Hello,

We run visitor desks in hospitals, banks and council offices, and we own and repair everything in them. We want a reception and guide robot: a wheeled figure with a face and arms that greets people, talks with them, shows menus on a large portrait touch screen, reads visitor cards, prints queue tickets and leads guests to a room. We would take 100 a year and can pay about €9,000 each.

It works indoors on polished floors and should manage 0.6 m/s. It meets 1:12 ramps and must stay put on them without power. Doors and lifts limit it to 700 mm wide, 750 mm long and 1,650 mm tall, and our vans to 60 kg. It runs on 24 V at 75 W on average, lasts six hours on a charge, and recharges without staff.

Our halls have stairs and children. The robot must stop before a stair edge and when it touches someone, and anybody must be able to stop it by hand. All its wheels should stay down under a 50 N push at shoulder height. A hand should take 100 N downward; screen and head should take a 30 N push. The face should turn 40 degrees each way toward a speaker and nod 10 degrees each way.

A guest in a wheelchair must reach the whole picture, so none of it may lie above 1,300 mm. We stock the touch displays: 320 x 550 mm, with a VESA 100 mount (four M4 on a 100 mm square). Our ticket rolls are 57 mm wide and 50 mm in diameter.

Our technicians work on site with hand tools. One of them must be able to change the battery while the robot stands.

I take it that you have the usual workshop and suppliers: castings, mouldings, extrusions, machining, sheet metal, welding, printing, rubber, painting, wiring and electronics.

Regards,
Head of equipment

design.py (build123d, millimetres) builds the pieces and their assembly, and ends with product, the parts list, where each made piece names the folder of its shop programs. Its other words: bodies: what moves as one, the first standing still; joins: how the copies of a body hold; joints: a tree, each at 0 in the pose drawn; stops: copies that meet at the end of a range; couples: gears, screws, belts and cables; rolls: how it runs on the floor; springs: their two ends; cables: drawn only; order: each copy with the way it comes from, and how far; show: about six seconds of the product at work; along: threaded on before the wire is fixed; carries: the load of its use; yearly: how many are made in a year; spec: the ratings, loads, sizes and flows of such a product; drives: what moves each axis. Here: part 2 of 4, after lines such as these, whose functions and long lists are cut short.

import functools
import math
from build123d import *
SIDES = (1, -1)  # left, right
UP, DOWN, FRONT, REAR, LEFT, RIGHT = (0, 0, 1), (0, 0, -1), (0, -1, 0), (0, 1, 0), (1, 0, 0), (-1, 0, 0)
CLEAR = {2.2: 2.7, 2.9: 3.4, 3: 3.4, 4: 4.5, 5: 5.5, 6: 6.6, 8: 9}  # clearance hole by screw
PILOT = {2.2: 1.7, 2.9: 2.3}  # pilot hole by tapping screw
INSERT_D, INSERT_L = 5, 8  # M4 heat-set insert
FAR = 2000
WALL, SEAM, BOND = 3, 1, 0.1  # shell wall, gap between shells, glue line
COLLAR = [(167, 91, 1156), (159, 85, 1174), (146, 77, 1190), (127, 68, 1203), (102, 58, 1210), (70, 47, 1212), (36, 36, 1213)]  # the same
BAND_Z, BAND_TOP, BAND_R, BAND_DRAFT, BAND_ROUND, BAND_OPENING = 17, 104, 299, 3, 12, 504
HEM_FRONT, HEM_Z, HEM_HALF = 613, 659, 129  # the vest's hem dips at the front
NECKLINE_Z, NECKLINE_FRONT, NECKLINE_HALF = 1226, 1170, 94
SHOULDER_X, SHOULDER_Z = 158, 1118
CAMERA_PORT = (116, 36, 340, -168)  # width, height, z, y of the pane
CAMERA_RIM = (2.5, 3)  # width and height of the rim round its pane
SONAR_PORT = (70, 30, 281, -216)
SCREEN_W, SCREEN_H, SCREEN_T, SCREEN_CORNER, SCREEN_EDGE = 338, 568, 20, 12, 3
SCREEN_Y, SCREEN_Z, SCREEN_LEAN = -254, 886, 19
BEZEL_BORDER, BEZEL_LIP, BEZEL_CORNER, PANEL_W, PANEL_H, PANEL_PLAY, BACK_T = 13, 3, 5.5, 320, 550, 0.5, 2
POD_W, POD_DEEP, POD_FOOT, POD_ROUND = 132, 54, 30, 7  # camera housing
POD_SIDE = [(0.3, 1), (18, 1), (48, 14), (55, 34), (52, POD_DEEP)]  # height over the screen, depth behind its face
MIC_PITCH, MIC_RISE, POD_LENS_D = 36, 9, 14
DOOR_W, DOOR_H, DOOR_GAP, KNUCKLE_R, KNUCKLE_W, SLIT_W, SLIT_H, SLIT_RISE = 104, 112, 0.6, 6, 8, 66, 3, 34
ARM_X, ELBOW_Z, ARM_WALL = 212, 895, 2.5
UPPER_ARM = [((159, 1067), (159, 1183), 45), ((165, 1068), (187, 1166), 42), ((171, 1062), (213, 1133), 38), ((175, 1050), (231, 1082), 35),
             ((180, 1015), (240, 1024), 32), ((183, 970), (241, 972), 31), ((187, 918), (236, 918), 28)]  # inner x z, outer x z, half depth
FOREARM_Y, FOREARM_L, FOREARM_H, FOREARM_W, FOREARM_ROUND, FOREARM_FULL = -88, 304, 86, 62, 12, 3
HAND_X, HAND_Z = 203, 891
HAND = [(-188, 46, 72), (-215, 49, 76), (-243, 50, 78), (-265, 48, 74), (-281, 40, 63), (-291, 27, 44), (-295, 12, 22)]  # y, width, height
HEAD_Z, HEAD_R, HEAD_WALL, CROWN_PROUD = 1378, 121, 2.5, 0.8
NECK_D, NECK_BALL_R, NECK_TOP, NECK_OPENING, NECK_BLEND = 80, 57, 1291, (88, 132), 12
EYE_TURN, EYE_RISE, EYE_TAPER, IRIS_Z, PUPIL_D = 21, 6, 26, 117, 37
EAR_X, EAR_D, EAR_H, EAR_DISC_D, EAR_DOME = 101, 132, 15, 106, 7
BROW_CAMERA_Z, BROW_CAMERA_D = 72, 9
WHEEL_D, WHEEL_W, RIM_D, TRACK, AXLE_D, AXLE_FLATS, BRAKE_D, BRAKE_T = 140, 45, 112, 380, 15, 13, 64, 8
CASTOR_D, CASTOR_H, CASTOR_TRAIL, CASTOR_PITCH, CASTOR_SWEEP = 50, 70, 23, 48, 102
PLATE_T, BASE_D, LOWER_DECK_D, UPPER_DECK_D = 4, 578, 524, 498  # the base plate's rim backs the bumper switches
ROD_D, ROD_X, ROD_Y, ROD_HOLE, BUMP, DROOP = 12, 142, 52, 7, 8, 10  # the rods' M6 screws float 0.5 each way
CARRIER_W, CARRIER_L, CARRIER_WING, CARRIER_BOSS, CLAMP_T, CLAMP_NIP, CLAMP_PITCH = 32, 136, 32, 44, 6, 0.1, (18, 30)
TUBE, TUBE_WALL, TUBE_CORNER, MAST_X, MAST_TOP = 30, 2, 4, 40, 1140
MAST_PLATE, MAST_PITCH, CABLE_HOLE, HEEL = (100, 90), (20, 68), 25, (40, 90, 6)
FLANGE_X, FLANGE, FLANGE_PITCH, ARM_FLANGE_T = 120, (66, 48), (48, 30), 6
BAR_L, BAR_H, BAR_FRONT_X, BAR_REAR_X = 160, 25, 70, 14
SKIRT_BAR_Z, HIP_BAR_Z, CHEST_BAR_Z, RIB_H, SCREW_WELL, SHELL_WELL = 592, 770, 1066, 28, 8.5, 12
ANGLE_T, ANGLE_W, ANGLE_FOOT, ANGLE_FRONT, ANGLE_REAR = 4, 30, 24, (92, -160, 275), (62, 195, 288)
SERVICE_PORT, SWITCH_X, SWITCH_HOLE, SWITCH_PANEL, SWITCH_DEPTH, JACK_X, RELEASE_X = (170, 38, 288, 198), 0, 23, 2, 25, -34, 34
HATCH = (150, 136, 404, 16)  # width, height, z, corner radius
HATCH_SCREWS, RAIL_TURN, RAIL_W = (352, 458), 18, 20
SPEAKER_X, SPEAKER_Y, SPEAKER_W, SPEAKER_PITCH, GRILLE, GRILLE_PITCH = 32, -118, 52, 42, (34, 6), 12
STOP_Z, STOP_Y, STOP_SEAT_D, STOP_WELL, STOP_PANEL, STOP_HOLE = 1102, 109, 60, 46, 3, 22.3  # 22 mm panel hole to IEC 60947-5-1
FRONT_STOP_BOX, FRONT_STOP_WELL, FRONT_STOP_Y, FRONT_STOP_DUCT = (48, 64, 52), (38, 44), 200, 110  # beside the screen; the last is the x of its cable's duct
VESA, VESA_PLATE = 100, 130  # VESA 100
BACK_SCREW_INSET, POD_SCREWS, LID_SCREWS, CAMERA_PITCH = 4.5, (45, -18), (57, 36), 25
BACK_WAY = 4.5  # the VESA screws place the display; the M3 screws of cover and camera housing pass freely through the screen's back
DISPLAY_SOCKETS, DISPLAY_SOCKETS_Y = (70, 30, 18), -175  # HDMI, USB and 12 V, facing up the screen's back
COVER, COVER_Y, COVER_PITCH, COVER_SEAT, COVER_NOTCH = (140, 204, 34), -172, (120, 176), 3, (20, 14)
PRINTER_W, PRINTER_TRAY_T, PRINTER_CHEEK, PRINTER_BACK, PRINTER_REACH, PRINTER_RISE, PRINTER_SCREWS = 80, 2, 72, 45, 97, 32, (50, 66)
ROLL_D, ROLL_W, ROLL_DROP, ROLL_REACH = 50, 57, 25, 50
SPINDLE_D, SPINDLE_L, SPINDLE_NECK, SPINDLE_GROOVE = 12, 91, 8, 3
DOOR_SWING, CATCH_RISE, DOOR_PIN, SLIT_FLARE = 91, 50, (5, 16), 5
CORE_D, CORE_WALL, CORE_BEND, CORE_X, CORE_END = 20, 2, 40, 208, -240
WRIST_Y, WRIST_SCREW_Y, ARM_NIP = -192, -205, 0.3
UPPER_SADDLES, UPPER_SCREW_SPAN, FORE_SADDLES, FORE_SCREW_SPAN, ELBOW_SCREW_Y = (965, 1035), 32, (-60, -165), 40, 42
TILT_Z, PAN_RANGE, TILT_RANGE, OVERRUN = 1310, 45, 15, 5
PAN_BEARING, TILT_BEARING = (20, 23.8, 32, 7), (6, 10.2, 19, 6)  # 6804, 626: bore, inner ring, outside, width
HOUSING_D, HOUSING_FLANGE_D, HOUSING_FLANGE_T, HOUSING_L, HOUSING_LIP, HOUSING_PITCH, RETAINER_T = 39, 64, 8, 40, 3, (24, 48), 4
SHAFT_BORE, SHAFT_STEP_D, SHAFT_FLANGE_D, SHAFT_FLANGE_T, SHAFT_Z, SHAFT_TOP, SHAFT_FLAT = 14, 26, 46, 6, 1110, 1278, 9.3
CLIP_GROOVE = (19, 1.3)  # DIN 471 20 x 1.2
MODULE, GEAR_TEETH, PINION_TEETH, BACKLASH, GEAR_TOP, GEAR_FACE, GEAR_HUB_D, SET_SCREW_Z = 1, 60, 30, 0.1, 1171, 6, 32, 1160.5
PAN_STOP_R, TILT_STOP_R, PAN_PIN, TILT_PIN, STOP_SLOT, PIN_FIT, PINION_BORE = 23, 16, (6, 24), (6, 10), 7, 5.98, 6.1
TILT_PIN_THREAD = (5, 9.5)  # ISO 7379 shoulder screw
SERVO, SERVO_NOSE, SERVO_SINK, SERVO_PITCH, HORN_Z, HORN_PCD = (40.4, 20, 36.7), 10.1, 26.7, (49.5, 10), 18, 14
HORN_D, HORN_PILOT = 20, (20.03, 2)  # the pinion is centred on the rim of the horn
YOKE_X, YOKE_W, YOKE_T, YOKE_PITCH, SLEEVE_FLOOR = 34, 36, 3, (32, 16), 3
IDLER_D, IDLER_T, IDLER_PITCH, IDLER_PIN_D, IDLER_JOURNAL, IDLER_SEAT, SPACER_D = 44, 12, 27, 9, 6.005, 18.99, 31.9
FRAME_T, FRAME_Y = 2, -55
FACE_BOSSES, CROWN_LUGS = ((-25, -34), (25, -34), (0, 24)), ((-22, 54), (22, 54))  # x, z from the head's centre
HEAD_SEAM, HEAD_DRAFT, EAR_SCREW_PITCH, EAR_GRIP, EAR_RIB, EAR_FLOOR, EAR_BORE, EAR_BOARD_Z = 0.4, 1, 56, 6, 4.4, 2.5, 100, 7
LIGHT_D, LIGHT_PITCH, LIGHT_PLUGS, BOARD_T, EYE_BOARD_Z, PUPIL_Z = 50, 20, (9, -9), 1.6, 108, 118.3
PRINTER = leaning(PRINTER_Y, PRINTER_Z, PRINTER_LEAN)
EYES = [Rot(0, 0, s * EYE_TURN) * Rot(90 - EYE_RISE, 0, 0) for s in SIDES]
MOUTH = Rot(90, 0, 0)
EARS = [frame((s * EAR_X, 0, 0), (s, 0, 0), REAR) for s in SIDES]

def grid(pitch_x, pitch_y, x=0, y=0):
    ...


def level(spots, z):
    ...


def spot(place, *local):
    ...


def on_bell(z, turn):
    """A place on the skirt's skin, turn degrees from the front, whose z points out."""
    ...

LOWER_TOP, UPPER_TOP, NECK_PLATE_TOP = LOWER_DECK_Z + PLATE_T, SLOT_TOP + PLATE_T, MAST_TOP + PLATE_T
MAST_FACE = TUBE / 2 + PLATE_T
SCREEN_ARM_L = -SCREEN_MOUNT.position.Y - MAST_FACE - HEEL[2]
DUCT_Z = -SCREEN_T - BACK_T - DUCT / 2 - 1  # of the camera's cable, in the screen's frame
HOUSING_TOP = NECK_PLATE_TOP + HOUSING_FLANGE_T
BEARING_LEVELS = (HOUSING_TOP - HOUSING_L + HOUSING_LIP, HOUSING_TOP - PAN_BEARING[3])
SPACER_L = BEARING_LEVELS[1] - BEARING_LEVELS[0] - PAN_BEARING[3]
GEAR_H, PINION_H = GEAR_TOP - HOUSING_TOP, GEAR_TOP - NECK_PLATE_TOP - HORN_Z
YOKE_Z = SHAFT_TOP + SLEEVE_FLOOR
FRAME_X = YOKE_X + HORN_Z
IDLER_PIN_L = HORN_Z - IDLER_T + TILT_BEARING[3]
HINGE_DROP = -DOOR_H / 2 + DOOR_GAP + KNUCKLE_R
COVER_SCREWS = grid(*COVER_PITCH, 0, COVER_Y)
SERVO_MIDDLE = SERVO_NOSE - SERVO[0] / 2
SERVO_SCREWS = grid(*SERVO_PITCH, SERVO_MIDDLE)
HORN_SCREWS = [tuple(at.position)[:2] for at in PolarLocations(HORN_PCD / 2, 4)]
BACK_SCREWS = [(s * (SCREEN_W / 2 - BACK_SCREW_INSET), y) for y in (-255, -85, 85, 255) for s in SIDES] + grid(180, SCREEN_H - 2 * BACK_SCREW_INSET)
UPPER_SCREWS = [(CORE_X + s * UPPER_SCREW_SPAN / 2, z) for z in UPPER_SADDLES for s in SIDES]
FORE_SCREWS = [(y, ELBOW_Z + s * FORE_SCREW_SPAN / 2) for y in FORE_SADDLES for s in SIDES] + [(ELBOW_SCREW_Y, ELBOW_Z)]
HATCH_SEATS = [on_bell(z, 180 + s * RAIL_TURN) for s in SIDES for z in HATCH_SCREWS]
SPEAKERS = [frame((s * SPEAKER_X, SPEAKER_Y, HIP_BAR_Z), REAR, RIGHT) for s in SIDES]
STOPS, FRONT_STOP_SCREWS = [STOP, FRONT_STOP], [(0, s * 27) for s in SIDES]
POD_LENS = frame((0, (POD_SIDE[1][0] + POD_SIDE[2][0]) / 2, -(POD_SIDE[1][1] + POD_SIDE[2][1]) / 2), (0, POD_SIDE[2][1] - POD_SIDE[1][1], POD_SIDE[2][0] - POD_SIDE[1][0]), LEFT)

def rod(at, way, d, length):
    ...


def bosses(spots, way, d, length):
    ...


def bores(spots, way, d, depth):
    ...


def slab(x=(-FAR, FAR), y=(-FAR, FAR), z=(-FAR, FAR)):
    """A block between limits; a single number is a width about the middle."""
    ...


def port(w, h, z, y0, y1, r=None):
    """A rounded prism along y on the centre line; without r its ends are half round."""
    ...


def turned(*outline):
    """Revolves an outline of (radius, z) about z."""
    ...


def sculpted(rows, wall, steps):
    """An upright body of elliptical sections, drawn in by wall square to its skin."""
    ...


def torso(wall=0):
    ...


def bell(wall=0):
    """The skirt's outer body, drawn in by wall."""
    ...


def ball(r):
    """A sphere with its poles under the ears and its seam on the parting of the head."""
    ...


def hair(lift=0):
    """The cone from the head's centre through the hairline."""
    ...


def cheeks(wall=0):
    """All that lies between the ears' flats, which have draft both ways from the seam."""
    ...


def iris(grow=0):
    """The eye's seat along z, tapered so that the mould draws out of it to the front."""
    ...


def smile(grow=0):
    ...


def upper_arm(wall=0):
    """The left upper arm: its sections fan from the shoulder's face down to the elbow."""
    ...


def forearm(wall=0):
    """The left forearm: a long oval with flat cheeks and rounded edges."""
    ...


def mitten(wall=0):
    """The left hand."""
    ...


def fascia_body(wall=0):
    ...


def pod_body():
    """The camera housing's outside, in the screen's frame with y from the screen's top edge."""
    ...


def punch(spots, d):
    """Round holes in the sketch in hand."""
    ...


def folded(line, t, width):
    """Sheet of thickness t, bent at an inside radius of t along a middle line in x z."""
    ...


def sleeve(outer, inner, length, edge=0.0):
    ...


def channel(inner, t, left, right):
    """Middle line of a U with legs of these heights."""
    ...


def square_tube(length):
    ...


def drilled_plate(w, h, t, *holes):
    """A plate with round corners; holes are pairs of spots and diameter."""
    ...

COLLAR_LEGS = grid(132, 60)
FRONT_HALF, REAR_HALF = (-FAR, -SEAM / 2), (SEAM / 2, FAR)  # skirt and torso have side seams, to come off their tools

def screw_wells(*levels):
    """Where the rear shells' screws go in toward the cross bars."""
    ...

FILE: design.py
def make_front_stop_box():
    """Bonded to the side of the screen's bezel, for whoever stands or sits in front."""
    w, h, deep = FRONT_STOP_BOX
    with BuildPart() as box:
        with BuildSketch():
            RectangleRounded(w, h, 5)
        extrude(amount=-deep)
        fillet(box.edges().group_by(Axis.Z)[-1], 2)
        with BuildSketch(Plane.XY.offset(-STOP_PANEL)):
            RectangleRounded(*FRONT_STOP_WELL, 3)
        extrude(amount=-deep, mode=Mode.SUBTRACT)
        bores([(0, 0, 0)], DOWN, STOP_HOLE, STOP_PANEL)
        bores(level(FRONT_STOP_SCREWS, -deep), UP, PILOT[2.9], 10)
        bores([(-w / 2, 0, -SCREEN_T - 10)], LEFT, 5, w / 4)  # cable way
        add(slab((-w / 2, 1 - w / 2), z=(-deep, -SCREEN_T)), mode=Mode.SUBTRACT)  # the screen's back comes off past it
    return box.part


def make_front_stop_lid():
    return drilled_plate(FRONT_STOP_BOX[0] - 2, FRONT_STOP_BOX[1], BACK_T, (FRONT_STOP_SCREWS, CLEAR[2.9]))


def front_rib(skin, z, high=RIB_H, *more):
    """A pad that is bonded into a front shell, a web, and two beams back to the cross bar."""
    wide, floor = 2 * BAR_FRONT_X + 12, z - high / 2
    with BuildPart() as rib:
        add(slab(wide, (-BAND_R, -MAST_FACE - 6), (floor, floor + high)) - skin(2 * WALL))
        add(slab(wide, (-BAND_R, -MAST_FACE - 30), (floor, floor + WALL)))
        add([slab((s * (BAR_FRONT_X - 6), s * wide / 2), (-BAND_R, TUBE / 2), (floor, z + 6)) for s in SIDES] + list(more))
        add(skin(WALL + BOND), mode=Mode.INTERSECT)
        bores([(s * BAR_FRONT_X, TUBE / 2, z) for s in SIDES], FRONT, INSERT_D, INSERT_L + 2)
    return rib.part


def rear_rib(skin, z):
    """A pad that is bonded into a rear shell, a web, and two screw wells forward to the cross bar."""
    floor = z - RIB_H / 2
    with BuildPart() as rib:
        add(slab(BAR_L, (MAST_FACE + 6, BAND_R), (floor, floor + RIB_H)) - skin(2 * WALL))
        add(slab(BAR_L, (MAST_FACE + 40, BAND_R), (floor, floor + WALL)))
        add([slab((s * BAR_REAR_X - 7, s * BAR_REAR_X + 7), (MAST_FACE, BAND_R), (floor, z + 7)) for s in SIDES])
        add(skin(WALL + BOND), mode=Mode.INTERSECT)
        bores(screw_wells(z), REAR, SCREW_WELL, BAND_R)
        bores(screw_wells(z), FRONT, CLEAR[4], PLATE_T)
    return rib.part


def make_front_skirt_rib():
    return front_rib(bell, SKIRT_BAR_Z)


def make_front_chest_rib():
    return front_rib(torso, CHEST_BAR_Z)


def make_speaker_rib():
    """A duct leads from each cone through the pad to its grille."""
    high = SPEAKER_W + 8
    with BuildPart() as rib:
        baffle = slab(2 * BAR_FRONT_X - 10, (SPEAKER_Y - 7, SPEAKER_Y), (HIP_BAR_Z - high / 2, HIP_BAR_Z + high / 2))
        ducts = [rod(at.position, FRONT, SPEAKER_W + 3, 60) + Pos(at.position) * slab(SPEAKER_PITCH, (-60, 0), (-high / 2, 0)) for at in SPEAKERS]  # each stands on the web
        add(front_rib(torso, HIP_BAR_Z, high, baffle, *ducts))
        bores([at.position for at in SPEAKERS], FRONT, SPEAKER_W - 5, BAND_R)
        bores([spot(at, x, y, 0) for at in SPEAKERS for x, y in grid(SPEAKER_PITCH, SPEAKER_PITCH)], FRONT, PILOT[2.9], 7)
    return rib.part


def make_rear_skirt_rib():
    return rear_rib(bell, SKIRT_BAR_Z)


def make_rear_hip_rib():
    return rear_rib(torso, HIP_BAR_Z)


def make_rear_chest_rib():
    return rear_rib(torso, CHEST_BAR_Z)


def lining(outline, t=WALL):
    """A pad on the inside of the skirt."""
    return (outline & bell(WALL + BOND)) - bell(WALL + t)


CUP_PLAY, CUP_WALL, PANE_T = 0.6, 2, 2
CAMERA_GLASS = [size - 2 * CAMERA_RIM[0] for size in CAMERA_PORT[:2]]
DEPTH_CAMERA, DEPTH_CAMERA_PITCH, SONAR_EYES, SONAR_EYE_D, SONAR_SCREWS = (90, 25, 25), 45, 26, 16, 52


def cup(w, h, z, y):
    """The outside and the hollow of a level recess in the skirt, with its floor at y."""
    out, less = math.copysign(1, y), CUP_PLAY + 2 * CUP_WALL
    return port(w - CUP_PLAY, h - CUP_PLAY, z, y - out * WALL, out * BAND_R) & bell(), port(w - less, h - less, z, y, out * BAND_R)


def make_sensor_housing():
    x, y, z = ANGLE_FRONT
    (w, h, camera_z, pane_y), (_, _, sonar_z, sonar_y) = CAMERA_PORT, SONAR_PORT
    back, cups = pane_y + WALL + DEPTH_CAMERA[1], [cup(*CAMERA_PORT), cup(*SONAR_PORT)]
    with BuildPart() as housing:
        add(lining(slab(2 * x + 16, FRONT_HALF, (z - 17, z + 16)) + slab(w + 14, FRONT_HALF, (z, camera_z + 25))))
        add([slab((s * x - 7, s * x + 7), (-BAND_R, y), (z - 17, z + 7)) & bell(WALL + 1) for s in SIDES])
        add([outside for outside, hollow in cups])
        add([hollow for outside, hollow in cups], mode=Mode.SUBTRACT)
        add(port(w - CUP_WALL, h - CUP_WALL, camera_z, pane_y, pane_y - CAMERA_RIM[1]) - cup(*CAMERA_GLASS, camera_z, pane_y)[1])
        add(slab(DEPTH_CAMERA[0] + 6, (pane_y + 1, back + WALL), (camera_z - 15, camera_z + 8)))  # cradle of the depth camera
        add(slab(DEPTH_CAMERA[0] + 0.8, (pane_y + WALL - 0.4, back), (camera_z - DEPTH_CAMERA[2] / 2 - 0.3, camera_z + 20)), mode=Mode.SUBTRACT)
        add(port(DEPTH_CAMERA[0] - 4, DEPTH_CAMERA[2] - 5, camera_z, pane_y, pane_y + WALL), mode=Mode.SUBTRACT)
        bores([(s * DEPTH_CAMERA_PITCH / 2, back, camera_z) for s in SIDES], REAR, CLEAR[3], WALL)
        posts = [(s * SONAR_SCREWS / 2, sonar_y + 8, sonar_z) for s in SIDES]
        bosses(posts, FRONT, 6, 6)
        bores(posts, FRONT, PILOT[2.2], 6.5)
        bores([(s * SONAR_EYES / 2, sonar_y, sonar_z) for s in SIDES], REAR, SONAR_EYE_D + 0.6, WALL)
        bores([(s * x, y, z) for s in SIDES], FRONT, INSERT_D, INSERT_L + 2)
    return housing.part


def pane(w, h, holes=()):
    less = 2 * CUP_PLAY + 2 * CUP_WALL
    with BuildPart() as part:
        with BuildSketch():
            SlotOverall(w - less, h - less)
            if holes:
                punch(holes, SONAR_EYE_D + 0.6)
        extrude(amount=PANE_T)
    return part.part


def make_camera_pane():
    return pane(*CAMERA_GLASS)


def make_sonar_pane():
    return pane(*SONAR_PORT[:2], [(s * SONAR_EYES / 2, 0) for s in SIDES])


def make_hatch_rail():
    (w, h, z, r), seats = HATCH, [on_bell(z, 180) for z in HATCH_SCREWS]
    with BuildPart() as rail:
        add(lining(slab(RAIL_W, REAR_HALF, (z - h / 2 - 26, z + h / 2 + 20)), 5))
        add([on_bell(z + s * (h / 2 + 16), 180) * slab(2 * RAIL_W, (0, s * 30), 30) for s in SIDES], mode=Mode.SUBTRACT)
        add([at * slab(RAIL_W, 11, (-WALL - 1, -WALL - INSERT_L - 3)) for at in seats])
        add([at * rod((0, 0, 0), DOWN, INSERT_D, 20) for at in seats], mode=Mode.SUBTRACT)
    return rail.part


def make_switch_panel():
    (x, y, port_z), (outside, hollow) = ANGLE_REAR, cup(*SERVICE_PORT)
    rockers = [(SWITCH_X, y, port_z), (RELEASE_X, y, port_z)]
    with BuildPart() as part:
        add(lining(slab(SERVICE_PORT[0] + 14, REAR_HALF, (port_z - 25, port_z + 25))))
        add(outside)
        add(hollow, mode=Mode.SUBTRACT)
        bores([(s * x, y, port_z) for s in SIDES], REAR, CLEAR[4], WALL)
        bores(rockers, REAR, SWITCH_HOLE + 0.1, WALL)
        bores(rockers, REAR, SWITCH_HOLE + 6, WALL - SWITCH_PANEL)  # a switch snaps behind 0.8 to 2.5 of panel
        bores([(JACK_X, y, port_z)], REAR, 8.3, WALL)
    return part.part


def make_hatch():
    w, h, z, r = HATCH
    with BuildPart() as hatch:
        add(port(w - 2 * SEAM, h - 2 * SEAM, z, 0, BAND_R, r - SEAM) & bell())
        add(bell(WALL + BOND), mode=Mode.SUBTRACT)
        add(rod((0, 0, 0), UP, 2 * on_bell(z - h / 2 + 2 * SEAM, 180).position.Y, HEM_Z), mode=Mode.INTERSECT)  # blunts the lower edge
        add([port(70, 4, z + 12 * k, 0, BAND_R) for k in range(-3, 4)], mode=Mode.SUBTRACT)  # vents
        for d, floor in ((9, -0.5), (CLEAR[4], -10)):
            add([at * rod((0, 0, floor), UP, d, 15) for at in HATCH_SEATS], mode=Mode.SUBTRACT)
    return hatch.part


def make_collar():
    lip, foot = NECK_D / 2 + 2 * SEAM, COLLAR[-1][2] - 2
    with BuildPart() as collar:
        add(slab(250, z=(NECKLINE_FRONT - 9, FAR)) - sculpted(COLLAR, HEAD_WALL, 14))
        bosses(level(COLLAR_LEGS, NECK_PLATE_TOP), UP, 11, 100)
        add(sculpted(COLLAR, 0, 14) + slab(160, 90, (NECK_PLATE_TOP, NECKLINE_FRONT)), mode=Mode.INTERSECT)
        with BuildSketch(Plane.XZ):  # it blends up into the neck
            with Locations((0, foot - 1)):
                Rectangle(lip + NECK_BLEND, NECK_BLEND, align=Align.MIN)
            with Locations((lip + NECK_BLEND, foot + NECK_BLEND)):
                Circle(NECK_BLEND, mode=Mode.SUBTRACT)
        revolve(axis=Axis.Z)
        bores([(0, 0, NECKLINE_FRONT)], UP, NECK_D + 2 * SEAM, 100)
        bores(level(COLLAR_LEGS, NECK_PLATE_TOP), UP, INSERT_D, INSERT_L + 2)
    return collar.part


# ---------------------------------------------------------------- ticket printer

def make_printer_housing():
    with BuildPart() as housing:
        add(fascia_body())
        add(fascia_body(WALL), mode=Mode.SUBTRACT)
        with BuildSketch():
            RectangleRounded(DOOR_W, DOOR_H, 2)
        extrude(amount=-WALL, mode=Mode.SUBTRACT)
        add([slab((s * DOOR_W / 2, s * (DOOR_W / 2 + KNUCKLE_W)), (HINGE_DROP - 6, HINGE_DROP + 6), (-1.5, -2 * KNUCKLE_R)) for s in SIDES])
        bores([(-DOOR_W / 2 - KNUCKLE_W, HINGE_DROP, -KNUCKLE_R)], LEFT, DOOR_PIN[0] + 0.4, DOOR_W + 2 * KNUCKLE_W)
        add([slab(20, (DOOR_H / 2, DOOR_H / 2 + 6), (-1.5, -10)), slab(20, (CATCH_RISE - 5, DOOR_H / 2), (-5, -10))])  # the door shuts on this lug
        bores([(0, CATCH_RISE, -5)], DOWN, 6.2, 3)
        add(PRINTER.inverse() * bell(-BOND), mode=Mode.SUBTRACT)
    return housing.part


def make_printer_door():
    w, h = DOOR_W - 2 * DOOR_GAP, DOOR_H - 2 * DOOR_GAP
    with BuildPart() as door:
        with BuildSketch():
            RectangleRounded(w, h, 2)
            with Locations((DOOR_W / 4, h / 2)):  # nail notch
                SlotOverall(20, 4, mode=Mode.SUBTRACT)
        extrude(amount=-WALL)
        for z, flare in ((0, 0), (-WALL, SLIT_FLARE)):  # the slit is a funnel for the ticket
            with BuildSketch(Pos(0, SLIT_RISE, z)):
                SlotOverall(SLIT_W + flare, SLIT_H + flare)
        loft(mode=Mode.SUBTRACT)
        add(slab(y=(-FAR, HINGE_DROP)) - rod((-w, HINGE_DROP, -KNUCKLE_R), LEFT, 2 * KNUCKLE_R, 2 * w), mode=Mode.SUBTRACT)
        for x in (-w / 2, w / 2 - KNUCKLE_W):  # knuckles, each with a rib up the door's edge
            bosses([(x, HINGE_DROP, -KNUCKLE_R)], LEFT, 2 * KNUCKLE_R - 2, KNUCKLE_W)
            with BuildSketch(Plane.YZ.offset(x)):
                Polygon((HINGE_DROP, -1), (HINGE_DROP, 1.5 - 2 * KNUCKLE_R), (CATCH_RISE, -WALL), (CATCH_RISE, -1), align=None)
            extrude(amount=KNUCKLE_W, dir=LEFT)
        bores([(-w / 2, HINGE_DROP, -KNUCKLE_R)], LEFT, DOOR_PIN[0] + 2 * BOND, w)  # a sintered bore is too coarse to grip: the pins are bonded from inside
        bosses([(0, CATCH_RISE, -5)], UP, 10, 3)
        bores([(0, CATCH_RISE, -5)], UP, 6.2, 3)
    return door.part


PRINTER_FOLD = channel(PRINTER_W, PRINTER_TRAY_T, PRINTER_CHEEK, PRINTER_CHEEK)
SPINDLE_SLOPE = 18  # the roll's spindle drops into slots that rise toward the door


def make_printer_tray():
    with BuildPart() as tray:
        folded(PRINTER_FOLD, PRINTER_TRAY_T, 96)
        bores(level(grid(*MAST_PITCH), 0), UP, CLEAR[6], PRINTER_TRAY_T)
        bores([(0, 0, 0)], UP, CABLE_HOLE, PRINTER_TRAY_T)
        bores([(-PRINTER_W, PRINTER_RISE, z) for z in PRINTER_SCREWS], LEFT, CLEAR[3], 2 * PRINTER_W)
        with BuildSketch(Plane.YZ):
            with Locations(Pos(-ROLL_DROP + 0.2, ROLL_REACH) * Rot(0, 0, 90 - SPINDLE_SLOPE) * Pos(25, 0)):
                SlotCenterToCenter(50, SPINDLE_NECK + 0.4)
        extrude(amount=PRINTER_W, both=True, mode=Mode.SUBTRACT)
    return tray.part


def make_paper_spindle():
    r, neck, end = SPINDLE_D / 2, SPINDLE_NECK / 2, SPINDLE_L / 2
    inner, outer = end - 2 * SPINDLE_GROOVE, end - SPINDLE_GROOVE
    half = [(r, inner), (neck, inner), (neck, outer), (r, outer), (r, end - 0.5), (r - 0.5, end), (0, end)]
    with BuildPart() as spindle:
        turned(*[(x, -z) for x, z in half[::-1]], *half)
    return spindle.part


# ---------------------------------------------------------------- screen

def make_screen_bezel():
    with BuildPart() as bezel:
        with BuildSketch():
            RectangleRounded(SCREEN_W, SCREEN_H, SCREEN_CORNER)
        extrude(amount=-SCREEN_T)
        fillet(bezel.edges().group_by(Axis.Z)[-1], SCREEN_EDGE)
        with BuildSketch():
            RectangleRounded(SCREEN_W - 2 * BEZEL_BORDER, SCREEN_H - 2 * BEZEL_BORDER, BEZEL_CORNER)
        with BuildSketch(Plane.XY.offset(-BEZEL_LIP)):
            RectangleRounded(PANEL_W + 2 * PANEL_PLAY, PANEL_H + 2 * PANEL_PLAY, BEZEL_CORNER)
        extrude(amount=-SCREEN_T, mode=Mode.SUBTRACT)
        bores(level(BACK_SCREWS, -SCREEN_T), UP, PILOT[2.9], 10)
    return bezel.part


POD_HOLES = [(s * POD_SCREWS[0], SCREEN_H / 2 + POD_SCREWS[1]) for s in SIDES]


def make_screen_back():
    with BuildPart() as back:
        with BuildSketch():
            RectangleRounded(SCREEN_W, SCREEN_H, SCREEN_CORNER)
            punch(BACK_SCREWS, CLEAR[3])
            punch(POD_HOLES + COVER_SCREWS, BACK_WAY)
            punch(grid(VESA, VESA), CLEAR[4])
            with Locations((0, DISPLAY_SOCKETS_Y)):
                RectangleRounded(DISPLAY_SOCKETS[0] + 4, DISPLAY_SOCKETS[1] + 4, 3, mode=Mode.SUBTRACT)
        extrude(amount=BACK_T)
    return back.part


def make_vesa_plate():
    return drilled_plate(VESA_PLATE, VESA_PLATE, PLATE_T, (grid(VESA, VESA), CLEAR[4]), ([(0, 0)], CABLE_HOLE))


def make_screen_arm():
    with BuildPart() as arm:
        add(square_tube(SCREEN_ARM_L + TUBE))
        split(bisect_by=Plane(Pos(0, 0, SCREEN_ARM_L) * Rot(-SCREEN_LEAN, 0, 0)), keep=Keep.BOTTOM)
    return arm.part


def make_screen_heel():
    return drilled_plate(*HEEL, (grid(*MAST_PITCH), 6), ([(0, 0)], CABLE_HOLE))


POD_WALL, CAMERA_SETBACK = 2.5, 11


def make_camera_housing():
    with BuildPart() as housing:
        add(pod_body())
        offset(amount=-POD_WALL, openings=housing.faces().sort_by(Axis.Z)[0], kind=Kind.INTERSECTION)
        add([slab((s * (LID_SCREWS[0] - 4), s * (POD_W / 2 - 1)), (LID_SCREWS[1] - 4, LID_SCREWS[1] + 4), (-POD_DEEP, 12 - POD_DEEP)) for s in SIDES])
        bores([(s * LID_SCREWS[0], LID_SCREWS[1], -POD_DEEP) for s in SIDES], UP, PILOT[2.9], 10)
        bores([(s * POD_SCREWS[0], POD_SCREWS[1], -SCREEN_T) for s in SIDES], DOWN, CLEAR[3], 10)
        bores([(k * MIC_PITCH, MIC_RISE, 0) for k in (-1.5, -0.5, 0.5, 1.5)], DOWN, 5, 6)
        bores([(0, -POD_FOOT, DUCT_Z)], REAR, 12, POD_WALL)  # cable way
        add(POD_LENS * rod((0, 0, 1), DOWN, POD_LENS_D + 0.5, 6), mode=Mode.SUBTRACT)
        posts = [POD_LENS * Pos(s * CAMERA_PITCH / 2, 0, -CAMERA_SETBACK) for s in SIDES]
        add([at * rod((0, 0, 0), UP, 6, CAMERA_SETBACK - 1.5) for at in posts])
        add([at * rod((0, 0, 0), UP, PILOT[2.2], 7) for at in posts], mode=Mode.SUBTRACT)
    return housing.part


COVER_FOOT, COVER_MOUTH = COVER_Y - COVER[1] / 2, -SCREEN_T - BACK_T
FLOOR_CAMERA = Pos(0, COVER_FOOT + DEPTH_CAMERA[1], COVER_MOUTH - COVER[2] / 2)  # looks down past the screen's lower edge


def make_screen_cover():
    """Covers the display's plugs and carries the floor camera. The leads lie in an open notch, so no plug has to pass a hole."""
    (w, h, deep), (_, camera_y, camera_z) = COVER, FLOOR_CAMERA.position
    with BuildPart() as cover:
        with BuildSketch(Pos(0, COVER_Y, COVER_MOUTH)):
            RectangleRounded(w, h, SCREEN_CORNER)
        extrude(amount=-deep)
        offset(amount=-POD_WALL, openings=cover.faces().sort_by(Axis.Z)[-1])
        chamfer(cover.edges().group_by(Axis.Z)[0], 1.5)
        bosses(level(COVER_SCREWS, COVER_MOUTH), DOWN, 11, deep - 1)
        bores(level(COVER_SCREWS, COVER_MOUTH), DOWN, CLEAR[3], COVER_SEAT)
        bores(level(COVER_SCREWS, COVER_MOUTH - COVER_SEAT), DOWN, 6.5, deep)
        add(slab(COVER_NOTCH[0], (COVER_Y, 0), (COVER_MOUTH, COVER_MOUTH - COVER_NOTCH[1])), mode=Mode.SUBTRACT)
        add(port(DEPTH_CAMERA[0] + 1, DEPTH_CAMERA[2] + 1 + deep, COVER_MOUTH, COVER_FOOT, camera_y, DEPTH_CAMERA[2] / 2), mode=Mode.SUBTRACT)
        add(slab(DEPTH_CAMERA_PITCH + 20, (camera_y, camera_y + WALL), (camera_z + 8, COVER_MOUTH - deep + 1)))
        bores([(s * DEPTH_CAMERA_PITCH / 2, camera_y, camera_z) for s in SIDES], REAR, CLEAR[3], WALL)
    return cover.part


def make_camera_lid():
    with BuildPart() as lid:
        with BuildSketch():
            with Locations((0, (POD_SIDE[-1][0] - POD_FOOT) / 2)):
                RectangleRounded(POD_W, POD_SIDE[-1][0] + POD_FOOT, POD_ROUND)
            punch([(s * LID_SCREWS[0], LID_SCREWS[1]) for s in SIDES], CLEAR[2.9])
        extrude(amount=BACK_T)
    return lid.part


# ---------------------------------------------------------------- arms

def make_arm_flange():
    return drilled_plate(*FLANGE, ARM_FLANGE_T, (grid(*FLANGE_PITCH), 6), ([(0, 0)], CORE_D + 0.3))


CORE_LINE = [(FLANGE_X + 1, 0, SHOULDER_Z), (CORE_X, 0, SHOULDER_Z), (CORE_X, 0, ELBOW_Z), (CORE_X, CORE_END, ELBOW_Z)]
SEAT = 4  # plastic under the screws that close each arm's halves on its core


@functools.cache
def make_left_arm_core():
    with BuildPart() as core:
        with BuildLine():
            FilletPolyline(*CORE_LINE[:2], (CORE_X, 0, UPPER_SADDLES[1]), radius=CORE_BEND)
            FilletPolyline((CORE_X, 0, UPPER_SADDLES[1]), *CORE_LINE[2:], radius=CORE_BEND)
        with BuildSketch(Plane(CORE_LINE[0], z_dir=LEFT)):
            Circle(CORE_D / 2)
            Circle(CORE_D / 2 - CORE_WALL, mode=Mode.SUBTRACT)
        sweep()
        bores([(CORE_X, WRIST_SCREW_Y, ELBOW_Z)], RIGHT, PILOT[2.9], CORE_D)
    return core.part


def screw_halves(spots, way, heads):
    """Holes from an arm's parting outward: wells for the heads in one half, pilots in the other."""
    if heads:
        bores(spots, way, CLEAR[2.9], SEAT)
        bores([Vector(at) + Vector(way) * SEAT for at in spots], way, 6.5, 50)
    else:
        bores(spots, way, PILOT[2.9], 11)


def upper_arm_half(way):
    side, screws = (way[1] * ARM_NIP / 2, way[1] * 60), [(x, 0, z) for x, z in UPPER_SCREWS]
    with BuildPart() as half:
        add(slab((UPPER_ARM[0][0][0] + 0.1, 260), side, (UPPER_ARM[-1][0][1] + 3, NECKLINE_Z)) - upper_arm(ARM_WALL))
        add([slab((170, 250), side, (z - 2, z + 2)) for z in UPPER_SADDLES])
        bosses([(x, side[0], z) for x, z in UPPER_SCREWS], way, 10, 50)
        add(upper_arm(), mode=Mode.INTERSECT)
        bores([(CORE_X, 0, z - 3) for z in UPPER_SADDLES], UP, CORE_D, 6)
        screw_halves(screws, way, way == REAR)
    return half.part


@functools.cache
def make_left_upper_arm_front():
    return upper_arm_half(FRONT)


@functools.cache
def make_left_upper_arm_rear():
    return upper_arm_half(REAR)


def forearm_half(way):
    side, screws = (CORE_X + way[0] * ARM_NIP / 2, CORE_X + way[0] * 50), [(CORE_X, y, z) for y, z in FORE_SCREWS]
    high, ((x0, z0), (x1, _), deep) = (ELBOW_Z - 60, ELBOW_Z + 60), UPPER_ARM[-1]
    cheek = HAND_X + max(w for y, w, h in HAND) / 2 + 0.6
    with BuildPart() as half:
        add(slab(side, (-300, 100), high) - forearm(ARM_WALL))
        add([slab(side, (y - 2, y + 2), high) for y in (*FORE_SADDLES, WRIST_Y + 2)])
        bosses([(side[0], y, z) for y, z in FORE_SCREWS], way, 10, 45)
        if way == LEFT:  # the outer cheek runs on past the wrist
            add(slab((cheek - 1, side[1]), (-300, WRIST_Y + 1), high))
        add(forearm(), mode=Mode.INTERSECT)
        add(slab((0, cheek), (-FAR, WRIST_Y + 0.5)), mode=Mode.SUBTRACT)
        with BuildSketch(Plane.XY.offset(z0)):  # the upper arm enters here
            with Locations(((x0 + x1) / 2, 0)):
                Ellipse((x1 - x0) / 2 + 4, deep + 4)
        extrude(amount=FOREARM_H, mode=Mode.SUBTRACT)
        bores([(CORE_X, 0, ELBOW_Z)], FRONT, CORE_D, -WRIST_Y)
        screw_halves(screws, way, way == RIGHT)
    return half.part


@functools.cache
def make_left_forearm_outer():
    return forearm_half(LEFT)


@functools.cache
def make_left_forearm_inner():
    return forearm_half(RIGHT)


WRIST_SEAT = (CORE_X - CORE_D / 2 - SEAT, WRIST_SCREW_Y, ELBOW_Z)


@functools.cache
def make_left_hand():
    with BuildPart() as hand:
        add(slab((HAND_X - 40, HAND_X + 40), (-320, WRIST_Y), (HAND_Z - 50, HAND_Z + 50)) - mitten(ARM_WALL))
        add(slab((WRIST_SEAT[0], HAND_X + 40), (CORE_END - 3, WRIST_Y), (ELBOW_Z - 13, ELBOW_Z + 13)))  # socket for the core
        add(mitten(), mode=Mode.INTERSECT)
        bores([(CORE_X, CORE_END, ELBOW_Z)], REAR, CORE_D + 0.3, 60)
        bores([WRIST_SEAT], LEFT, CLEAR[2.9], 2 * SEAT)
        bores([WRIST_SEAT], RIGHT, 6.5, 30)
    return hand.part


def opposite(left):
    with BuildPart() as right:
        add(mirror(left, Plane.YZ, mode=Mode.PRIVATE))
    return right.part


def make_right_arm_core():
    return opposite(make_left_arm_core())


def make_right_upper_arm_front():
    return opposite(make_left_upper_arm_front())


def make_right_upper_arm_rear():
    return opposite(make_left_upper_arm_rear())


def make_right_forearm_outer():
    return opposite(make_left_forearm_outer())


def make_right_forearm_inner():
    return opposite(make_left_forearm_inner())


def make_right_hand():
    return opposite(make_left_hand())


# ---------------------------------------------------------------- neck

SHOULDER_BORE = 28.6  # clears the inner rings of the pan bearings


def make_neck_housing():
    seat, body, flange = PAN_BEARING[2] / 2, HOUSING_D / 2, HOUSING_FLANGE_D / 2
    with BuildPart() as housing:  # 32 H7 seat for two 6804 bearings
        turned((SHOULDER_BORE / 2, -HOUSING_L), (body - 0.5, -HOUSING_L), (body, 0.5 - HOUSING_L), (body, -HOUSING_FLANGE_T), (flange, -HOUSING_FLANGE_T), (flange, -0.5), (flange - 0.5, 0),
               (seat + 0.5, 0), (seat, -0.5), (seat, HOUSING_LIP - HOUSING_L), (SHOULDER_BORE / 2, HOUSING_LIP - HOUSING_L))
        bores(level(grid(*HOUSING_PITCH), 0), DOWN, CLEAR[4], HOUSING_FLANGE_T)
        bores([(0, -PAN_STOP_R, 0)], DOWN, PIN_FIT, HOUSING_FLANGE_T)
    return housing.part


def make_bearing_spacer():
    return sleeve(SPACER_D, SHOULDER_BORE, SPACER_L)


INNER_SPACER = (23.5, 20.2)  # outside, bore: it bears on the inner rings only


def make_inner_spacer():
    return sleeve(*INNER_SPACER, SPACER_L)


def make_bearing_retainer():
    with BuildPart() as retainer:
        with BuildSketch():
            Circle(HOUSING_FLANGE_D / 2)
            punch([(0, 0)], SHOULDER_BORE)
            punch(grid(*HOUSING_PITCH), 4)
            punch([(0, -PAN_STOP_R)], CLEAR[PAN_PIN[0]])
        extrude(amount=RETAINER_T)
    return retainer.part


JOURNAL_D, SLIDE_D, FLAT_L = PAN_BEARING[0] + 0.005, PAN_BEARING[0] - 0.015, 10  # k5 under the upper bearing, g6 below it


def make_pan_shaft():
    r, step, flange, bore = JOURNAL_D / 2, SHAFT_STEP_D / 2, SHAFT_FLANGE_D / 2, SHAFT_BORE / 2
    groove, shoulder, top = BEARING_LEVELS[0] - SHAFT_Z, GEAR_TOP - SHAFT_Z, SHAFT_TOP - SHAFT_Z
    slide, seat = SLIDE_D / 2, BEARING_LEVELS[1] - SHAFT_Z
    with BuildPart() as shaft:
        turned((bore + 0.5, 0), (slide - 0.5, 0), (slide, 0.5), (slide, seat - 1), (r, seat), (r, shoulder), (step, shoulder), (step, top - SHAFT_FLANGE_T),
               (flange, top - SHAFT_FLANGE_T), (flange, top - 0.5), (flange - 0.5, top), (bore + 0.5, top), (bore, top - 0.5), (bore, 0.5))
        add(Pos(0, 0, groove - CLIP_GROOVE[1]) * sleeve(SHAFT_STEP_D, *CLIP_GROOVE), mode=Mode.SUBTRACT)
        add(Pos(0, 0, SET_SCREW_Z - SHAFT_Z) * slab((SHAFT_FLAT, step), SHAFT_STEP_D, FLAT_L), mode=Mode.SUBTRACT)
        bores(level(grid(*YOKE_PITCH), top), DOWN, 4, SHAFT_FLANGE_T)
    return shaft.part


def involute_gear(teeth):
    """The face of a 20 degree spur gear with a tooth on +x."""
    pitch = MODULE * teeth / 2
    base, root, tip = pitch * math.cos(math.radians(20)), pitch - 1.25 * MODULE, pitch + MODULE

    def unrolled(r):
        angle = math.acos(min(base / r, 1))
        return math.tan(angle) - angle

    def flank(k, side, r):
        turn = 2 * math.pi * k / teeth + side * ((math.pi * MODULE / 2 - BACKLASH) / (2 * pitch) + unrolled(pitch) - unrolled(r))
        return r * math.cos(turn), r * math.sin(turn)

    edges = []
    for k in range(teeth):
        edges += [Edge.make_three_point_arc(*(flank(k, -1, r) for r in (root, pitch, tip))), Edge.make_line(flank(k, -1, tip), flank(k, 1, tip)),
                  Edge.make_three_point_arc(*(flank(k, 1, r) for r in (tip, pitch, root))), Edge.make_line(flank(k, 1, root), flank(k + 1, -1, root))]
    return Face(Wire(edges))


GEAR_BORE, GEAR_NOSE = PAN_BEARING[0] + 0.03, (23.4, RETAINER_T + 1)  # the nose bears on the inner ring only


def make_pan_gear():
    with BuildPart() as gear:
        extrude(Pos(0, 0, GEAR_H - GEAR_FACE) * involute_gear(GEAR_TEETH), GEAR_FACE, dir=UP)
        bosses([(0, 0, GEAR_NOSE[1])], UP, GEAR_HUB_D, GEAR_H - GEAR_NOSE[1])
        bosses([(0, 0, 0)], UP, *GEAR_NOSE)
        bores([(0, 0, 0)], UP, GEAR_BORE, GEAR_H)
        chamfer(gear.faces().sort_by(Axis.Z)[-1].inner_wires()[0].edges(), 0.6)
        bores([(0, 0, SET_SCREW_Z - HOUSING_TOP)], LEFT, 4, GEAR_HUB_D / 2)
        with BuildSketch(Plane.XY.offset(GEAR_H)):  # the stop pin runs here
            SlotArc(CenterArc((0, 0), PAN_STOP_R, -90 - PAN_RANGE - OVERRUN, 2 * (PAN_RANGE + OVERRUN)), STOP_SLOT)
        extrude(amount=GEAR_FACE, dir=DOWN, mode=Mode.SUBTRACT)
    return gear.part


def make_pan_pinion():
    with BuildPart() as pinion:
        extrude(Pos(0, 0, -HORN_PILOT[1]) * involute_gear(PINION_TEETH), HORN_PILOT[1] + PINION_H, dir=UP)
        bores([(0, 0, 0)], DOWN, *HORN_PILOT)
        bores([(0, 0, 0)], UP, PINION_BORE, PINION_H)  # clears the horn's screw
        bores(level(HORN_SCREWS, 0), UP, CLEAR[3], PINION_H)
    return pinion.part


YOKE_FOLD = channel(2 * (YOKE_X - YOKE_T), YOKE_T, TILT_Z - YOKE_Z + YOKE_W / 2, TILT_Z - YOKE_Z + 42)

def make_tilt_yoke():
    axis = TILT_Z - YOKE_Z
    with BuildPart() as yoke:
        folded(YOKE_FOLD, YOKE_T, YOKE_W)
        bores([(0, 0, 0)], UP, SHAFT_BORE + 4, YOKE_T)
        bores(level(grid(*YOKE_PITCH), 0), UP, CLEAR[4], YOKE_T)
        with BuildSketch(Plane.YZ):
            with Locations((0, axis - SERVO_MIDDLE)):
                RectangleRounded(SERVO[1] + 0.6, SERVO[0] + 0.6, 1)
        extrude(amount=YOKE_X, mode=Mode.SUBTRACT)
        bores([(0, y, axis - x) for x, y in SERVO_SCREWS], LEFT, 3, YOKE_X)
        bores([(0, s * IDLER_PITCH / 2, axis) for s in SIDES], RIGHT, 3, YOKE_X)
    return yoke.part


IDLER_BORE = 14


def make_idler_housing():
    r, seat, floor = IDLER_D / 2, IDLER_SEAT / 2, IDLER_T - TILT_BEARING[3]
    with BuildPart() as housing:  # 19 M7 seat for a 626 bearing
        turned((IDLER_BORE / 2, 0), (r, 0), (r, IDLER_T - 0.5), (r - 0.5, IDLER_T), (seat + 0.5, IDLER_T), (seat, IDLER_T - 0.5), (seat, floor), (IDLER_BORE / 2, floor))
        bores([(0, s * IDLER_PITCH / 2, 0) for s in SIDES], UP, CLEAR[3], IDLER_T)
        bores([(TILT_STOP_R, 0, 0)], UP, TILT_PIN_THREAD[0], IDLER_T)
    return housing.part


def make_idler_pin():
    r, shoulder = IDLER_JOURNAL / 2, TILT_BEARING[3]
    with BuildPart() as pin:
        turned((1.5, 0), (r - 0.3, 0), (r, 0.3), (r, shoulder), (IDLER_PIN_D / 2, shoulder), (IDLER_PIN_D / 2, IDLER_PIN_L), (1.5, IDLER_PIN_L))
    return pin.part


def make_neck_sleeve():
    """Turns with the head; its flared top screens the opening under the chin."""
    foot = COLLAR[-1][2] - 10
    with BuildPart() as neck:
        with BuildSketch(Plane.XZ):
            for wall, mode in ((0, Mode.ADD), (HEAD_WALL, Mode.SUBTRACT)):
                with Locations((0, TILT_Z)):
                    Circle(NECK_BALL_R - wall, mode=mode)
                    Rectangle(NECK_D - 2 * wall, 2 * (TILT_Z - foot), mode=mode)
            with Locations((0, SHAFT_TOP)):
                Rectangle(NECK_D / 2 + 6.3, SLEEVE_FLOOR, align=Align.MIN)
            Rectangle(FAR, NECK_TOP, align=Align.MIN, mode=Mode.INTERSECT)
        revolve(axis=Axis.Z)
        bores([(0, 0, SHAFT_TOP)], UP, SHAFT_BORE + 4, SLEEVE_FLOOR)
        bores(level(grid(*YOKE_PITCH), SHAFT_TOP), UP, CLEAR[4], SLEEVE_FLOOR)
    return neck.part


# ---------------------------------------------------------------- head

FRAME_FOLD = channel(2 * FRAME_X, FRAME_T, 14 - FRAME_Y, 14 - FRAME_Y)


def make_head_frame():
    """Its front plate lies on z = 0, y is the height over the tilt axis."""
    centre, axis = HEAD_Z - TILT_Z, -FRAME_Y
    with BuildPart() as part:
        folded(FRAME_FOLD, FRAME_T, 300)
        with BuildSketch(Plane.YZ) as side:
            Polygon((26, 0), (centre + 62, 0), (centre + 62, 8), (90, 8), (30, axis + 14), (-13, axis + 14), (-13, axis - 10), (26, 8), align=None)
            fillet([v for v in side.vertices() if v.Y > 20], 10)
        extrude(amount=2 * FRAME_X, both=True, mode=Mode.INTERSECT)
        add([slab((s * 32, s * FAR), (90, FAR)) for s in SIDES], mode=Mode.SUBTRACT)
        bores([(x, centre + z, 0) for x, z in FACE_BOSSES + CROWN_LUGS], UP, CLEAR[2.9], FRAME_T)
        bores([(s * 24, centre, 0) for s in SIDES], UP, 26, FRAME_T)  # leads of the eyes
        bores([(0, 0, axis)], RIGHT, 6.3, 2 * FRAME_X)
        bores([(0, y, axis + z) for y, z in HORN_SCREWS], RIGHT, CLEAR[3], 2 * FRAME_X)
        bores([(0, 0, axis)], LEFT, CLEAR[3], 2 * FRAME_X)
        with BuildSketch(Plane.YZ):  # the stop pin runs here
            SlotArc(Edge.make_circle(TILT_STOP_R, Plane((0, axis, 0)), -TILT_RANGE - OVERRUN, TILT_RANGE + OVERRUN), STOP_SLOT)
        extrude(amount=2 * FRAME_X, dir=LEFT, mode=Mode.SUBTRACT)
    return part.part


def ear_pilots(way):
    return [(s * EAR_X, way * EAR_SCREW_PITCH / 2, z * EAR_SCREW_PITCH / 2) for s in SIDES for z in SIDES]


def head_hollow(way):
    """The inside of the front (-1) or rear (1) half of the head, less a drafted rib behind each ear screw."""
    with BuildPart() as hollow:
        add(ball(HEAD_R - HEAD_WALL) & cheeks(HEAD_WALL))
        for x, y, z in ear_pilots(way):
            for run in (0, 50):
                less = run * math.tan(math.radians(HEAD_DRAFT))
                with BuildSketch(Plane.XZ.offset(-y - way * (run - 4))):
                    with Locations((x, z)):
                        RectangleRounded(2 * (EAR_GRIP + 0.5 + less), EAR_RIB + 1.2 * less, 1)
            loft(mode=Mode.SUBTRACT)
    return hollow.part


def neck_opening():
    with BuildPart() as prism:
        with BuildSketch():
            Ellipse(NECK_OPENING[0] / 2, NECK_OPENING[1] / 2)
        extrude(amount=-2 * HEAD_R)
    return prism.part


def head_half(way):
    """Half of the head, with flats for the ears, open to the crown and the neck. With its tool a moulded half costs under half of a sintered one."""
    with BuildPart() as half:
        add(ball(HEAD_R) & slab(y=(way * HEAD_SEAM / 2, way * FAR)))
        add(cheeks(), mode=Mode.INTERSECT)
        for opening in (head_hollow(way), hair(), neck_opening()):
            add(opening, mode=Mode.SUBTRACT)
        bores([(-HEAD_R, 0, 0)], LEFT, LIGHT_D, 2 * HEAD_R)
        add([rod(at, (-at[0], 0, 0), PILOT[2.2], 2 * EAR_GRIP) for at in ear_pilots(way)], mode=Mode.SUBTRACT)
    return half.part


def make_face_shell():
    with BuildPart() as face:
        add(head_half(-1))
        add([eye * iris() for eye in EYES] + [MOUTH * smile()], mode=Mode.SUBTRACT)
    return face.part


def make_face_bracket():
    """A T that is bonded in behind the nose, with three posts back to the head frame."""
    low, high = FACE_BOSSES[0][1], FACE_BOSSES[-1][1]
    with BuildPart() as bracket:
        add([slab(14, (-HEAD_R, FRAME_Y), (low, high + 7)), slab(80, (-HEAD_R, FRAME_Y), (low - 7, low + 7))])
        add(ball(HEAD_R - HEAD_WALL - 4), mode=Mode.SUBTRACT)
        bosses([(x, FRAME_Y, z) for x, z in FACE_BOSSES], FRONT, 10, HEAD_R)
        add(ball(HEAD_R - HEAD_WALL - BOND), mode=Mode.INTERSECT)
        bores([(x, FRAME_Y, z) for x, z in FACE_BOSSES], FRONT, PILOT[2.9], 10)
    return bracket.part


def make_rear_head_shell():
    return head_half(1)


BROW_CAMERA_Y, BROW_CAMERA_L = -96, 22


def make_crown():
    with BuildPart() as crown:
        add(hair(0.2) - ball(HEAD_R - HEAD_WALL))
        add([slab((x - 6, x + 6), (FRAME_Y - 10, FRAME_Y), (z - 6, HEAD_R)) for x, z in CROWN_LUGS])
        bosses([(0, BROW_CAMERA_Y + 16, BROW_CAMERA_Z)], FRONT, BROW_CAMERA_D + 4, 24)
        add(ball(HEAD_R + CROWN_PROUD), mode=Mode.INTERSECT)
        bores([(0, 0, BROW_CAMERA_Z)], FRONT, BROW_CAMERA_D + 0.2, HEAD_R)
        bores([(x, FRAME_Y, z) for x, z in CROWN_LUGS], FRONT, PILOT[2.9], 10)
    return crown.part


LIGHT_SCREWS = [(s * LIGHT_PITCH / 2, 0) for s in SIDES]


def make_eye_lens():
    with BuildPart() as lens:
        add(iris(-BOND) & ball(HEAD_R + 0.2))
        add(ball(HEAD_R - HEAD_WALL - 1.5), mode=Mode.SUBTRACT)
        bosses([(0, 0, PUPIL_Z)], DOWN, PUPIL_D + 3, 2.8)
        bores([(0, 0, PUPIL_Z)], UP, PUPIL_D + 0.3, 5)
        bosses(level(LIGHT_SCREWS, EYE_BOARD_Z), UP, 5.5, 8)
        bores(level(LIGHT_SCREWS, EYE_BOARD_Z), UP, PILOT[2.2], 7)
    return lens.part


PUPIL_RIM, PUPIL_H = 1.8, 3.6


def dome(d, rim, top, floor=0.0, mode=Mode.ADD):
    """A disc from floor to rim, crowned to top."""
    radius = ((d / 2) ** 2 + (top - rim) ** 2) / (2 * (top - rim))
    with BuildSketch(Plane.XZ) as half:
        with BuildLine():
            Polyline((0, top), (0, floor), (d / 2, floor), (d / 2, rim))
            RadiusArc((0, top), (d / 2, rim), radius)
        make_face()
    revolve(half.sketch.faces(), Axis.Z, mode=mode)


def make_pupil():
    with BuildPart() as pupil:
        dome(PUPIL_D, PUPIL_RIM, PUPIL_H)
    return pupil.part


def make_mouth():
    """Fills its opening from inside, where its flange is bonded."""
    inner = HEAD_R - HEAD_WALL - BOND
    with BuildPart() as mouth:
        add([smile(-0.3) & ball(HEAD_R - 0.3), smile(3) & ball(inner)])
        add(ball(inner - 1.5), mode=Mode.SUBTRACT)
    return mouth.part


def make_ear_ring():
    r, top, bore = EAR_D / 2, EAR_DISC_D / 2, EAR_BORE / 2
    with BuildPart() as ear:
        with BuildSketch(Plane.XZ):
            with BuildLine():  # the groove in the bore takes the disc's hooks
                Polyline((top + 2, EAR_H), (top + 0.3, EAR_H), (top + 0.3, EAR_H - 1.5), (bore, EAR_H - 1.5), (bore, 5.5), (bore + 1.2, 5.5), (bore + 1.2, EAR_FLOOR), (0, EAR_FLOOR), (0, -2), (r, -2), (r, 0))
                RadiusArc((top + 2, EAR_H), (r, 0), 40)
            make_face()
        revolve(axis=Axis.Z)
        add(slab((bore + 1, r), 8, (EAR_H - 2.7, EAR_H)), mode=Mode.SUBTRACT)  # a blade lifts the disc at the back
        bosses(level(LIGHT_SCREWS, 0), UP, 5.5, EAR_BOARD_Z)
        bores(level(LIGHT_SCREWS, EAR_BOARD_Z), DOWN, PILOT[2.2], EAR_H)
        bores([(0, y, EAR_FLOOR) for y in LIGHT_PLUGS], DOWN, 14, EAR_H)
        bores(level(grid(EAR_SCREW_PITCH, EAR_SCREW_PITCH), EAR_FLOOR), DOWN, CLEAR[2.2], EAR_H)  # the ring ties the halves of the head together
        add(EARS[0].inverse() * cheeks(), mode=Mode.SUBTRACT)
    return ear.part


def make_ear_disc():
    arm, top = EAR_BORE / 2 - 0.2, EAR_H + EAR_DOME
    with BuildPart() as disc:
        dome(EAR_DISC_D, EAR_H + 0.8, top, EAR_H - 1.5)
        dome(EAR_BORE - 3, EAR_H - 0.2, top - 2, 0, Mode.SUBTRACT)
        for turn in (0, 120, 240):  # hooks with a barb of 0.8, ramped both ways
            with BuildSketch(Plane.XZ.rotated((0, 0, turn))):
                Polygon((arm - 1.2, 3), (arm - 0.1, 3), (arm + 1, 4.4), (arm + 1, 4.6), (arm, 5.6), (arm, EAR_H - 1), (arm - 1.2, EAR_H - 1), align=None)
            revolve(axis=Axis.Z, revolution_arc=10)
    return disc.part


def make_light_board():
    with BuildPart() as board:
        with BuildSketch():
            Circle(LIGHT_D / 2)
            punch(LIGHT_SCREWS, CLEAR[2.2])
        extrude(amount=BOARD_T)
    return board.part


# ---------------------------------------------------------------- bought parts

CAP_HEADS, PAN_HEADS = {3: (5.5, 2.5), 4: (7, 3), 5: (8.5, 4), 6: (10, 5), 8: (13, 6)}, {2.2: (4.2, 1.8), 2.9: (5.5, 2.4)}


def hexagon(flats, z, length, mode=Mode.ADD):
    with BuildSketch(Plane.XY.offset(z)) as section:
        RegularPolygon(flats / 2, 6, major_radius=False)
    extrude(section.sketch.faces(), amount=length, mode=mode)


@functools.cache
def make_screw(size):
    standard, thread = size.split()
    d, length = (float(v) for v in thread.lstrip("M").split("x"))
    r = d / 2
    with BuildPart() as screw:
        if standard == "TAPPING":
            head, high = PAN_HEADS[d]
            turned((0, -length), (0.1 * d, -length), (r, 0.8 * d - length), (r, 0), (head / 2, 0), (head / 2, 0.6 * high), (head / 3, high), (0, high))
            add([slab(a, b, (high / 2, high)) for a, b in ((0.6, 0.9 * d), (0.9 * d, 0.6))], mode=Mode.SUBTRACT)
        else:
            shank = [(0, -length), (0.78 * r, -length), (r, 0.12 * d - length), (r, 0)]
            if standard == "ISO4762":
                (head, key), high = CAP_HEADS[d], d
                turned(*shank, (head / 2, 0), (head / 2, 0.9 * d), (0.45 * head, d), (0, d))
            else:
                key, high = 2.5, 0.55 * d
                turned(*shank, (0.95 * d, 0), (0.95 * d, 0.3), (0.8 * d, high / 2), (0.4 * d, high), (0, high))
            hexagon(key, high, -0.55 * high, Mode.SUBTRACT)
    return screw.part


def make_nut():
    with BuildPart() as nut:
        hexagon(10, 0, 5.2)
        turned((0, 5.2), (4.7, 5.2), (4.7, 6.3), (4, 7), (0, 7))  # cap of the nylon ring
        bores([(0, 0, 0)], UP, 6, 7)
    return nut.part


def make_insert():
    with BuildPart() as insert:
        turned((2, 0), (2, -INSERT_L), (INSERT_D / 2, -INSERT_L), (INSERT_D / 2, 0))
    return insert.part


def make_set_screw():
    with BuildPart() as screw:
        turned((0, -6), (1.55, -6), (2, -5.5), (2, 0), (0, 0))
        hexagon(2, 0, -2.3, Mode.SUBTRACT)
    return screw.part


def make_dowel(d, length):
    with BuildPart() as pin:
        bosses([(0, 0, 0)], UP, d, length)
        chamfer(pin.edges().filter_by(GeomType.CIRCLE), 0.25)
    return pin.part


def make_shoulder_screw():
    (d, shoulder), (thread, length) = TILT_PIN, TILT_PIN_THREAD
    with BuildPart() as screw:
        turned((0, -length), (2, -length), (thread / 2, 0.5 - length), (thread / 2, -2.4), (1.9, -2.4), (1.9, 0), (d / 2, 0), (d / 2, shoulder), (5, shoulder), (5, shoulder + 4.5), (0, shoulder + 4.5))
        hexagon(3, shoulder + 4.5, -2.5, Mode.SUBTRACT)
    return screw.part


STANDOFF_STUD = {3: 6, 4: 8}


def make_standoff(thread, length):
    with BuildPart() as standoff:
        hexagon(CAP_HEADS[thread][0], 0, length)
        bosses([(0, 0, 0)], DOWN, thread, STANDOFF_STUD[thread])
        bores([(0, 0, length)], DOWN, thread, STANDOFF_STUD[thread])
    return standoff.part


def make_inner_ring(bearing):
    return sleeve(bearing[1], bearing[0], bearing[3])


def make_outer_ring(bearing):
    with BuildPart() as outer:
        add(sleeve(bearing[2], bearing[1] + 0.4, bearing[3], 0.3))
        bores([(0, 0, 0), (0, 0, bearing[3] - 0.3)], UP, bearing[2] - (bearing[1] - bearing[0]), 0.3)
    return outer.part


def make_circlip():
    with BuildPart() as clip:
        add(sleeve(24, CLIP_GROOVE[0], 1.2))
        bosses([(s * 3, 11.4, 0) for s in SIDES], UP, 4, 1.2)
        bores([(s * 3, 11.4, 0) for s in SIDES], UP, 2, 1.2)
        add(slab(1.6, (0, FAR)), mode=Mode.SUBTRACT)
    return clip.part


AXLE_REACH = TRACK / 2 - ROD_X + CARRIER_W / 2


def make_hub_stator():
    with BuildPart() as stator:
        bosses([(0, 0, -AXLE_REACH)], UP, AXLE_D, AXLE_REACH + 18)
        add([slab((s * AXLE_FLATS / 2, s * AXLE_D), z=(-AXLE_REACH, CARRIER_W + 2 - AXLE_REACH)) for s in SIDES], mode=Mode.SUBTRACT)
        Cylinder(RIM_D / 2 - 8, 24)
        bosses([(0, 0, -WHEEL_W / 2 - 0.5)], DOWN, BRAKE_D, BRAKE_T)  # the coil of the brake stands out of the hub
    return stator.part


def make_hub_rotor():
    with BuildPart() as rotor:
        Cylinder(RIM_D / 2, WHEEL_W)
        Cylinder(RIM_D / 2 - 7.5, 24.4, mode=Mode.SUBTRACT)
        bores([(0, 0, -WHEEL_W / 2)], UP, AXLE_D + 0.1, WHEEL_W - 3)
    return rotor.part


def make_tyre():
    with BuildPart() as tyre:
        Cylinder(WHEEL_D / 2, WHEEL_W)
        fillet(tyre.edges().filter_by(GeomType.CIRCLE), 9)
        Cylinder(RIM_D / 2, WHEEL_W, mode=Mode.SUBTRACT)
    return tyre.part


CASTOR_AXLE = (-CASTOR_TRAIL, 0, CASTOR_D / 2 - CASTOR_H)


def make_castor_plate():
    with BuildPart() as plate:
        add(Pos(0, 0, -2) * drilled_plate(60, 60, 2, (grid(CASTOR_PITCH, CASTOR_PITCH), 6.2)))
        turned((0, -14), (4, -14), (6, -12.2), (4, -12.2), (4, -5.9), (18, -5.9), (14.5, -2), (0, -2))  # upper race and king pin
    return plate.part
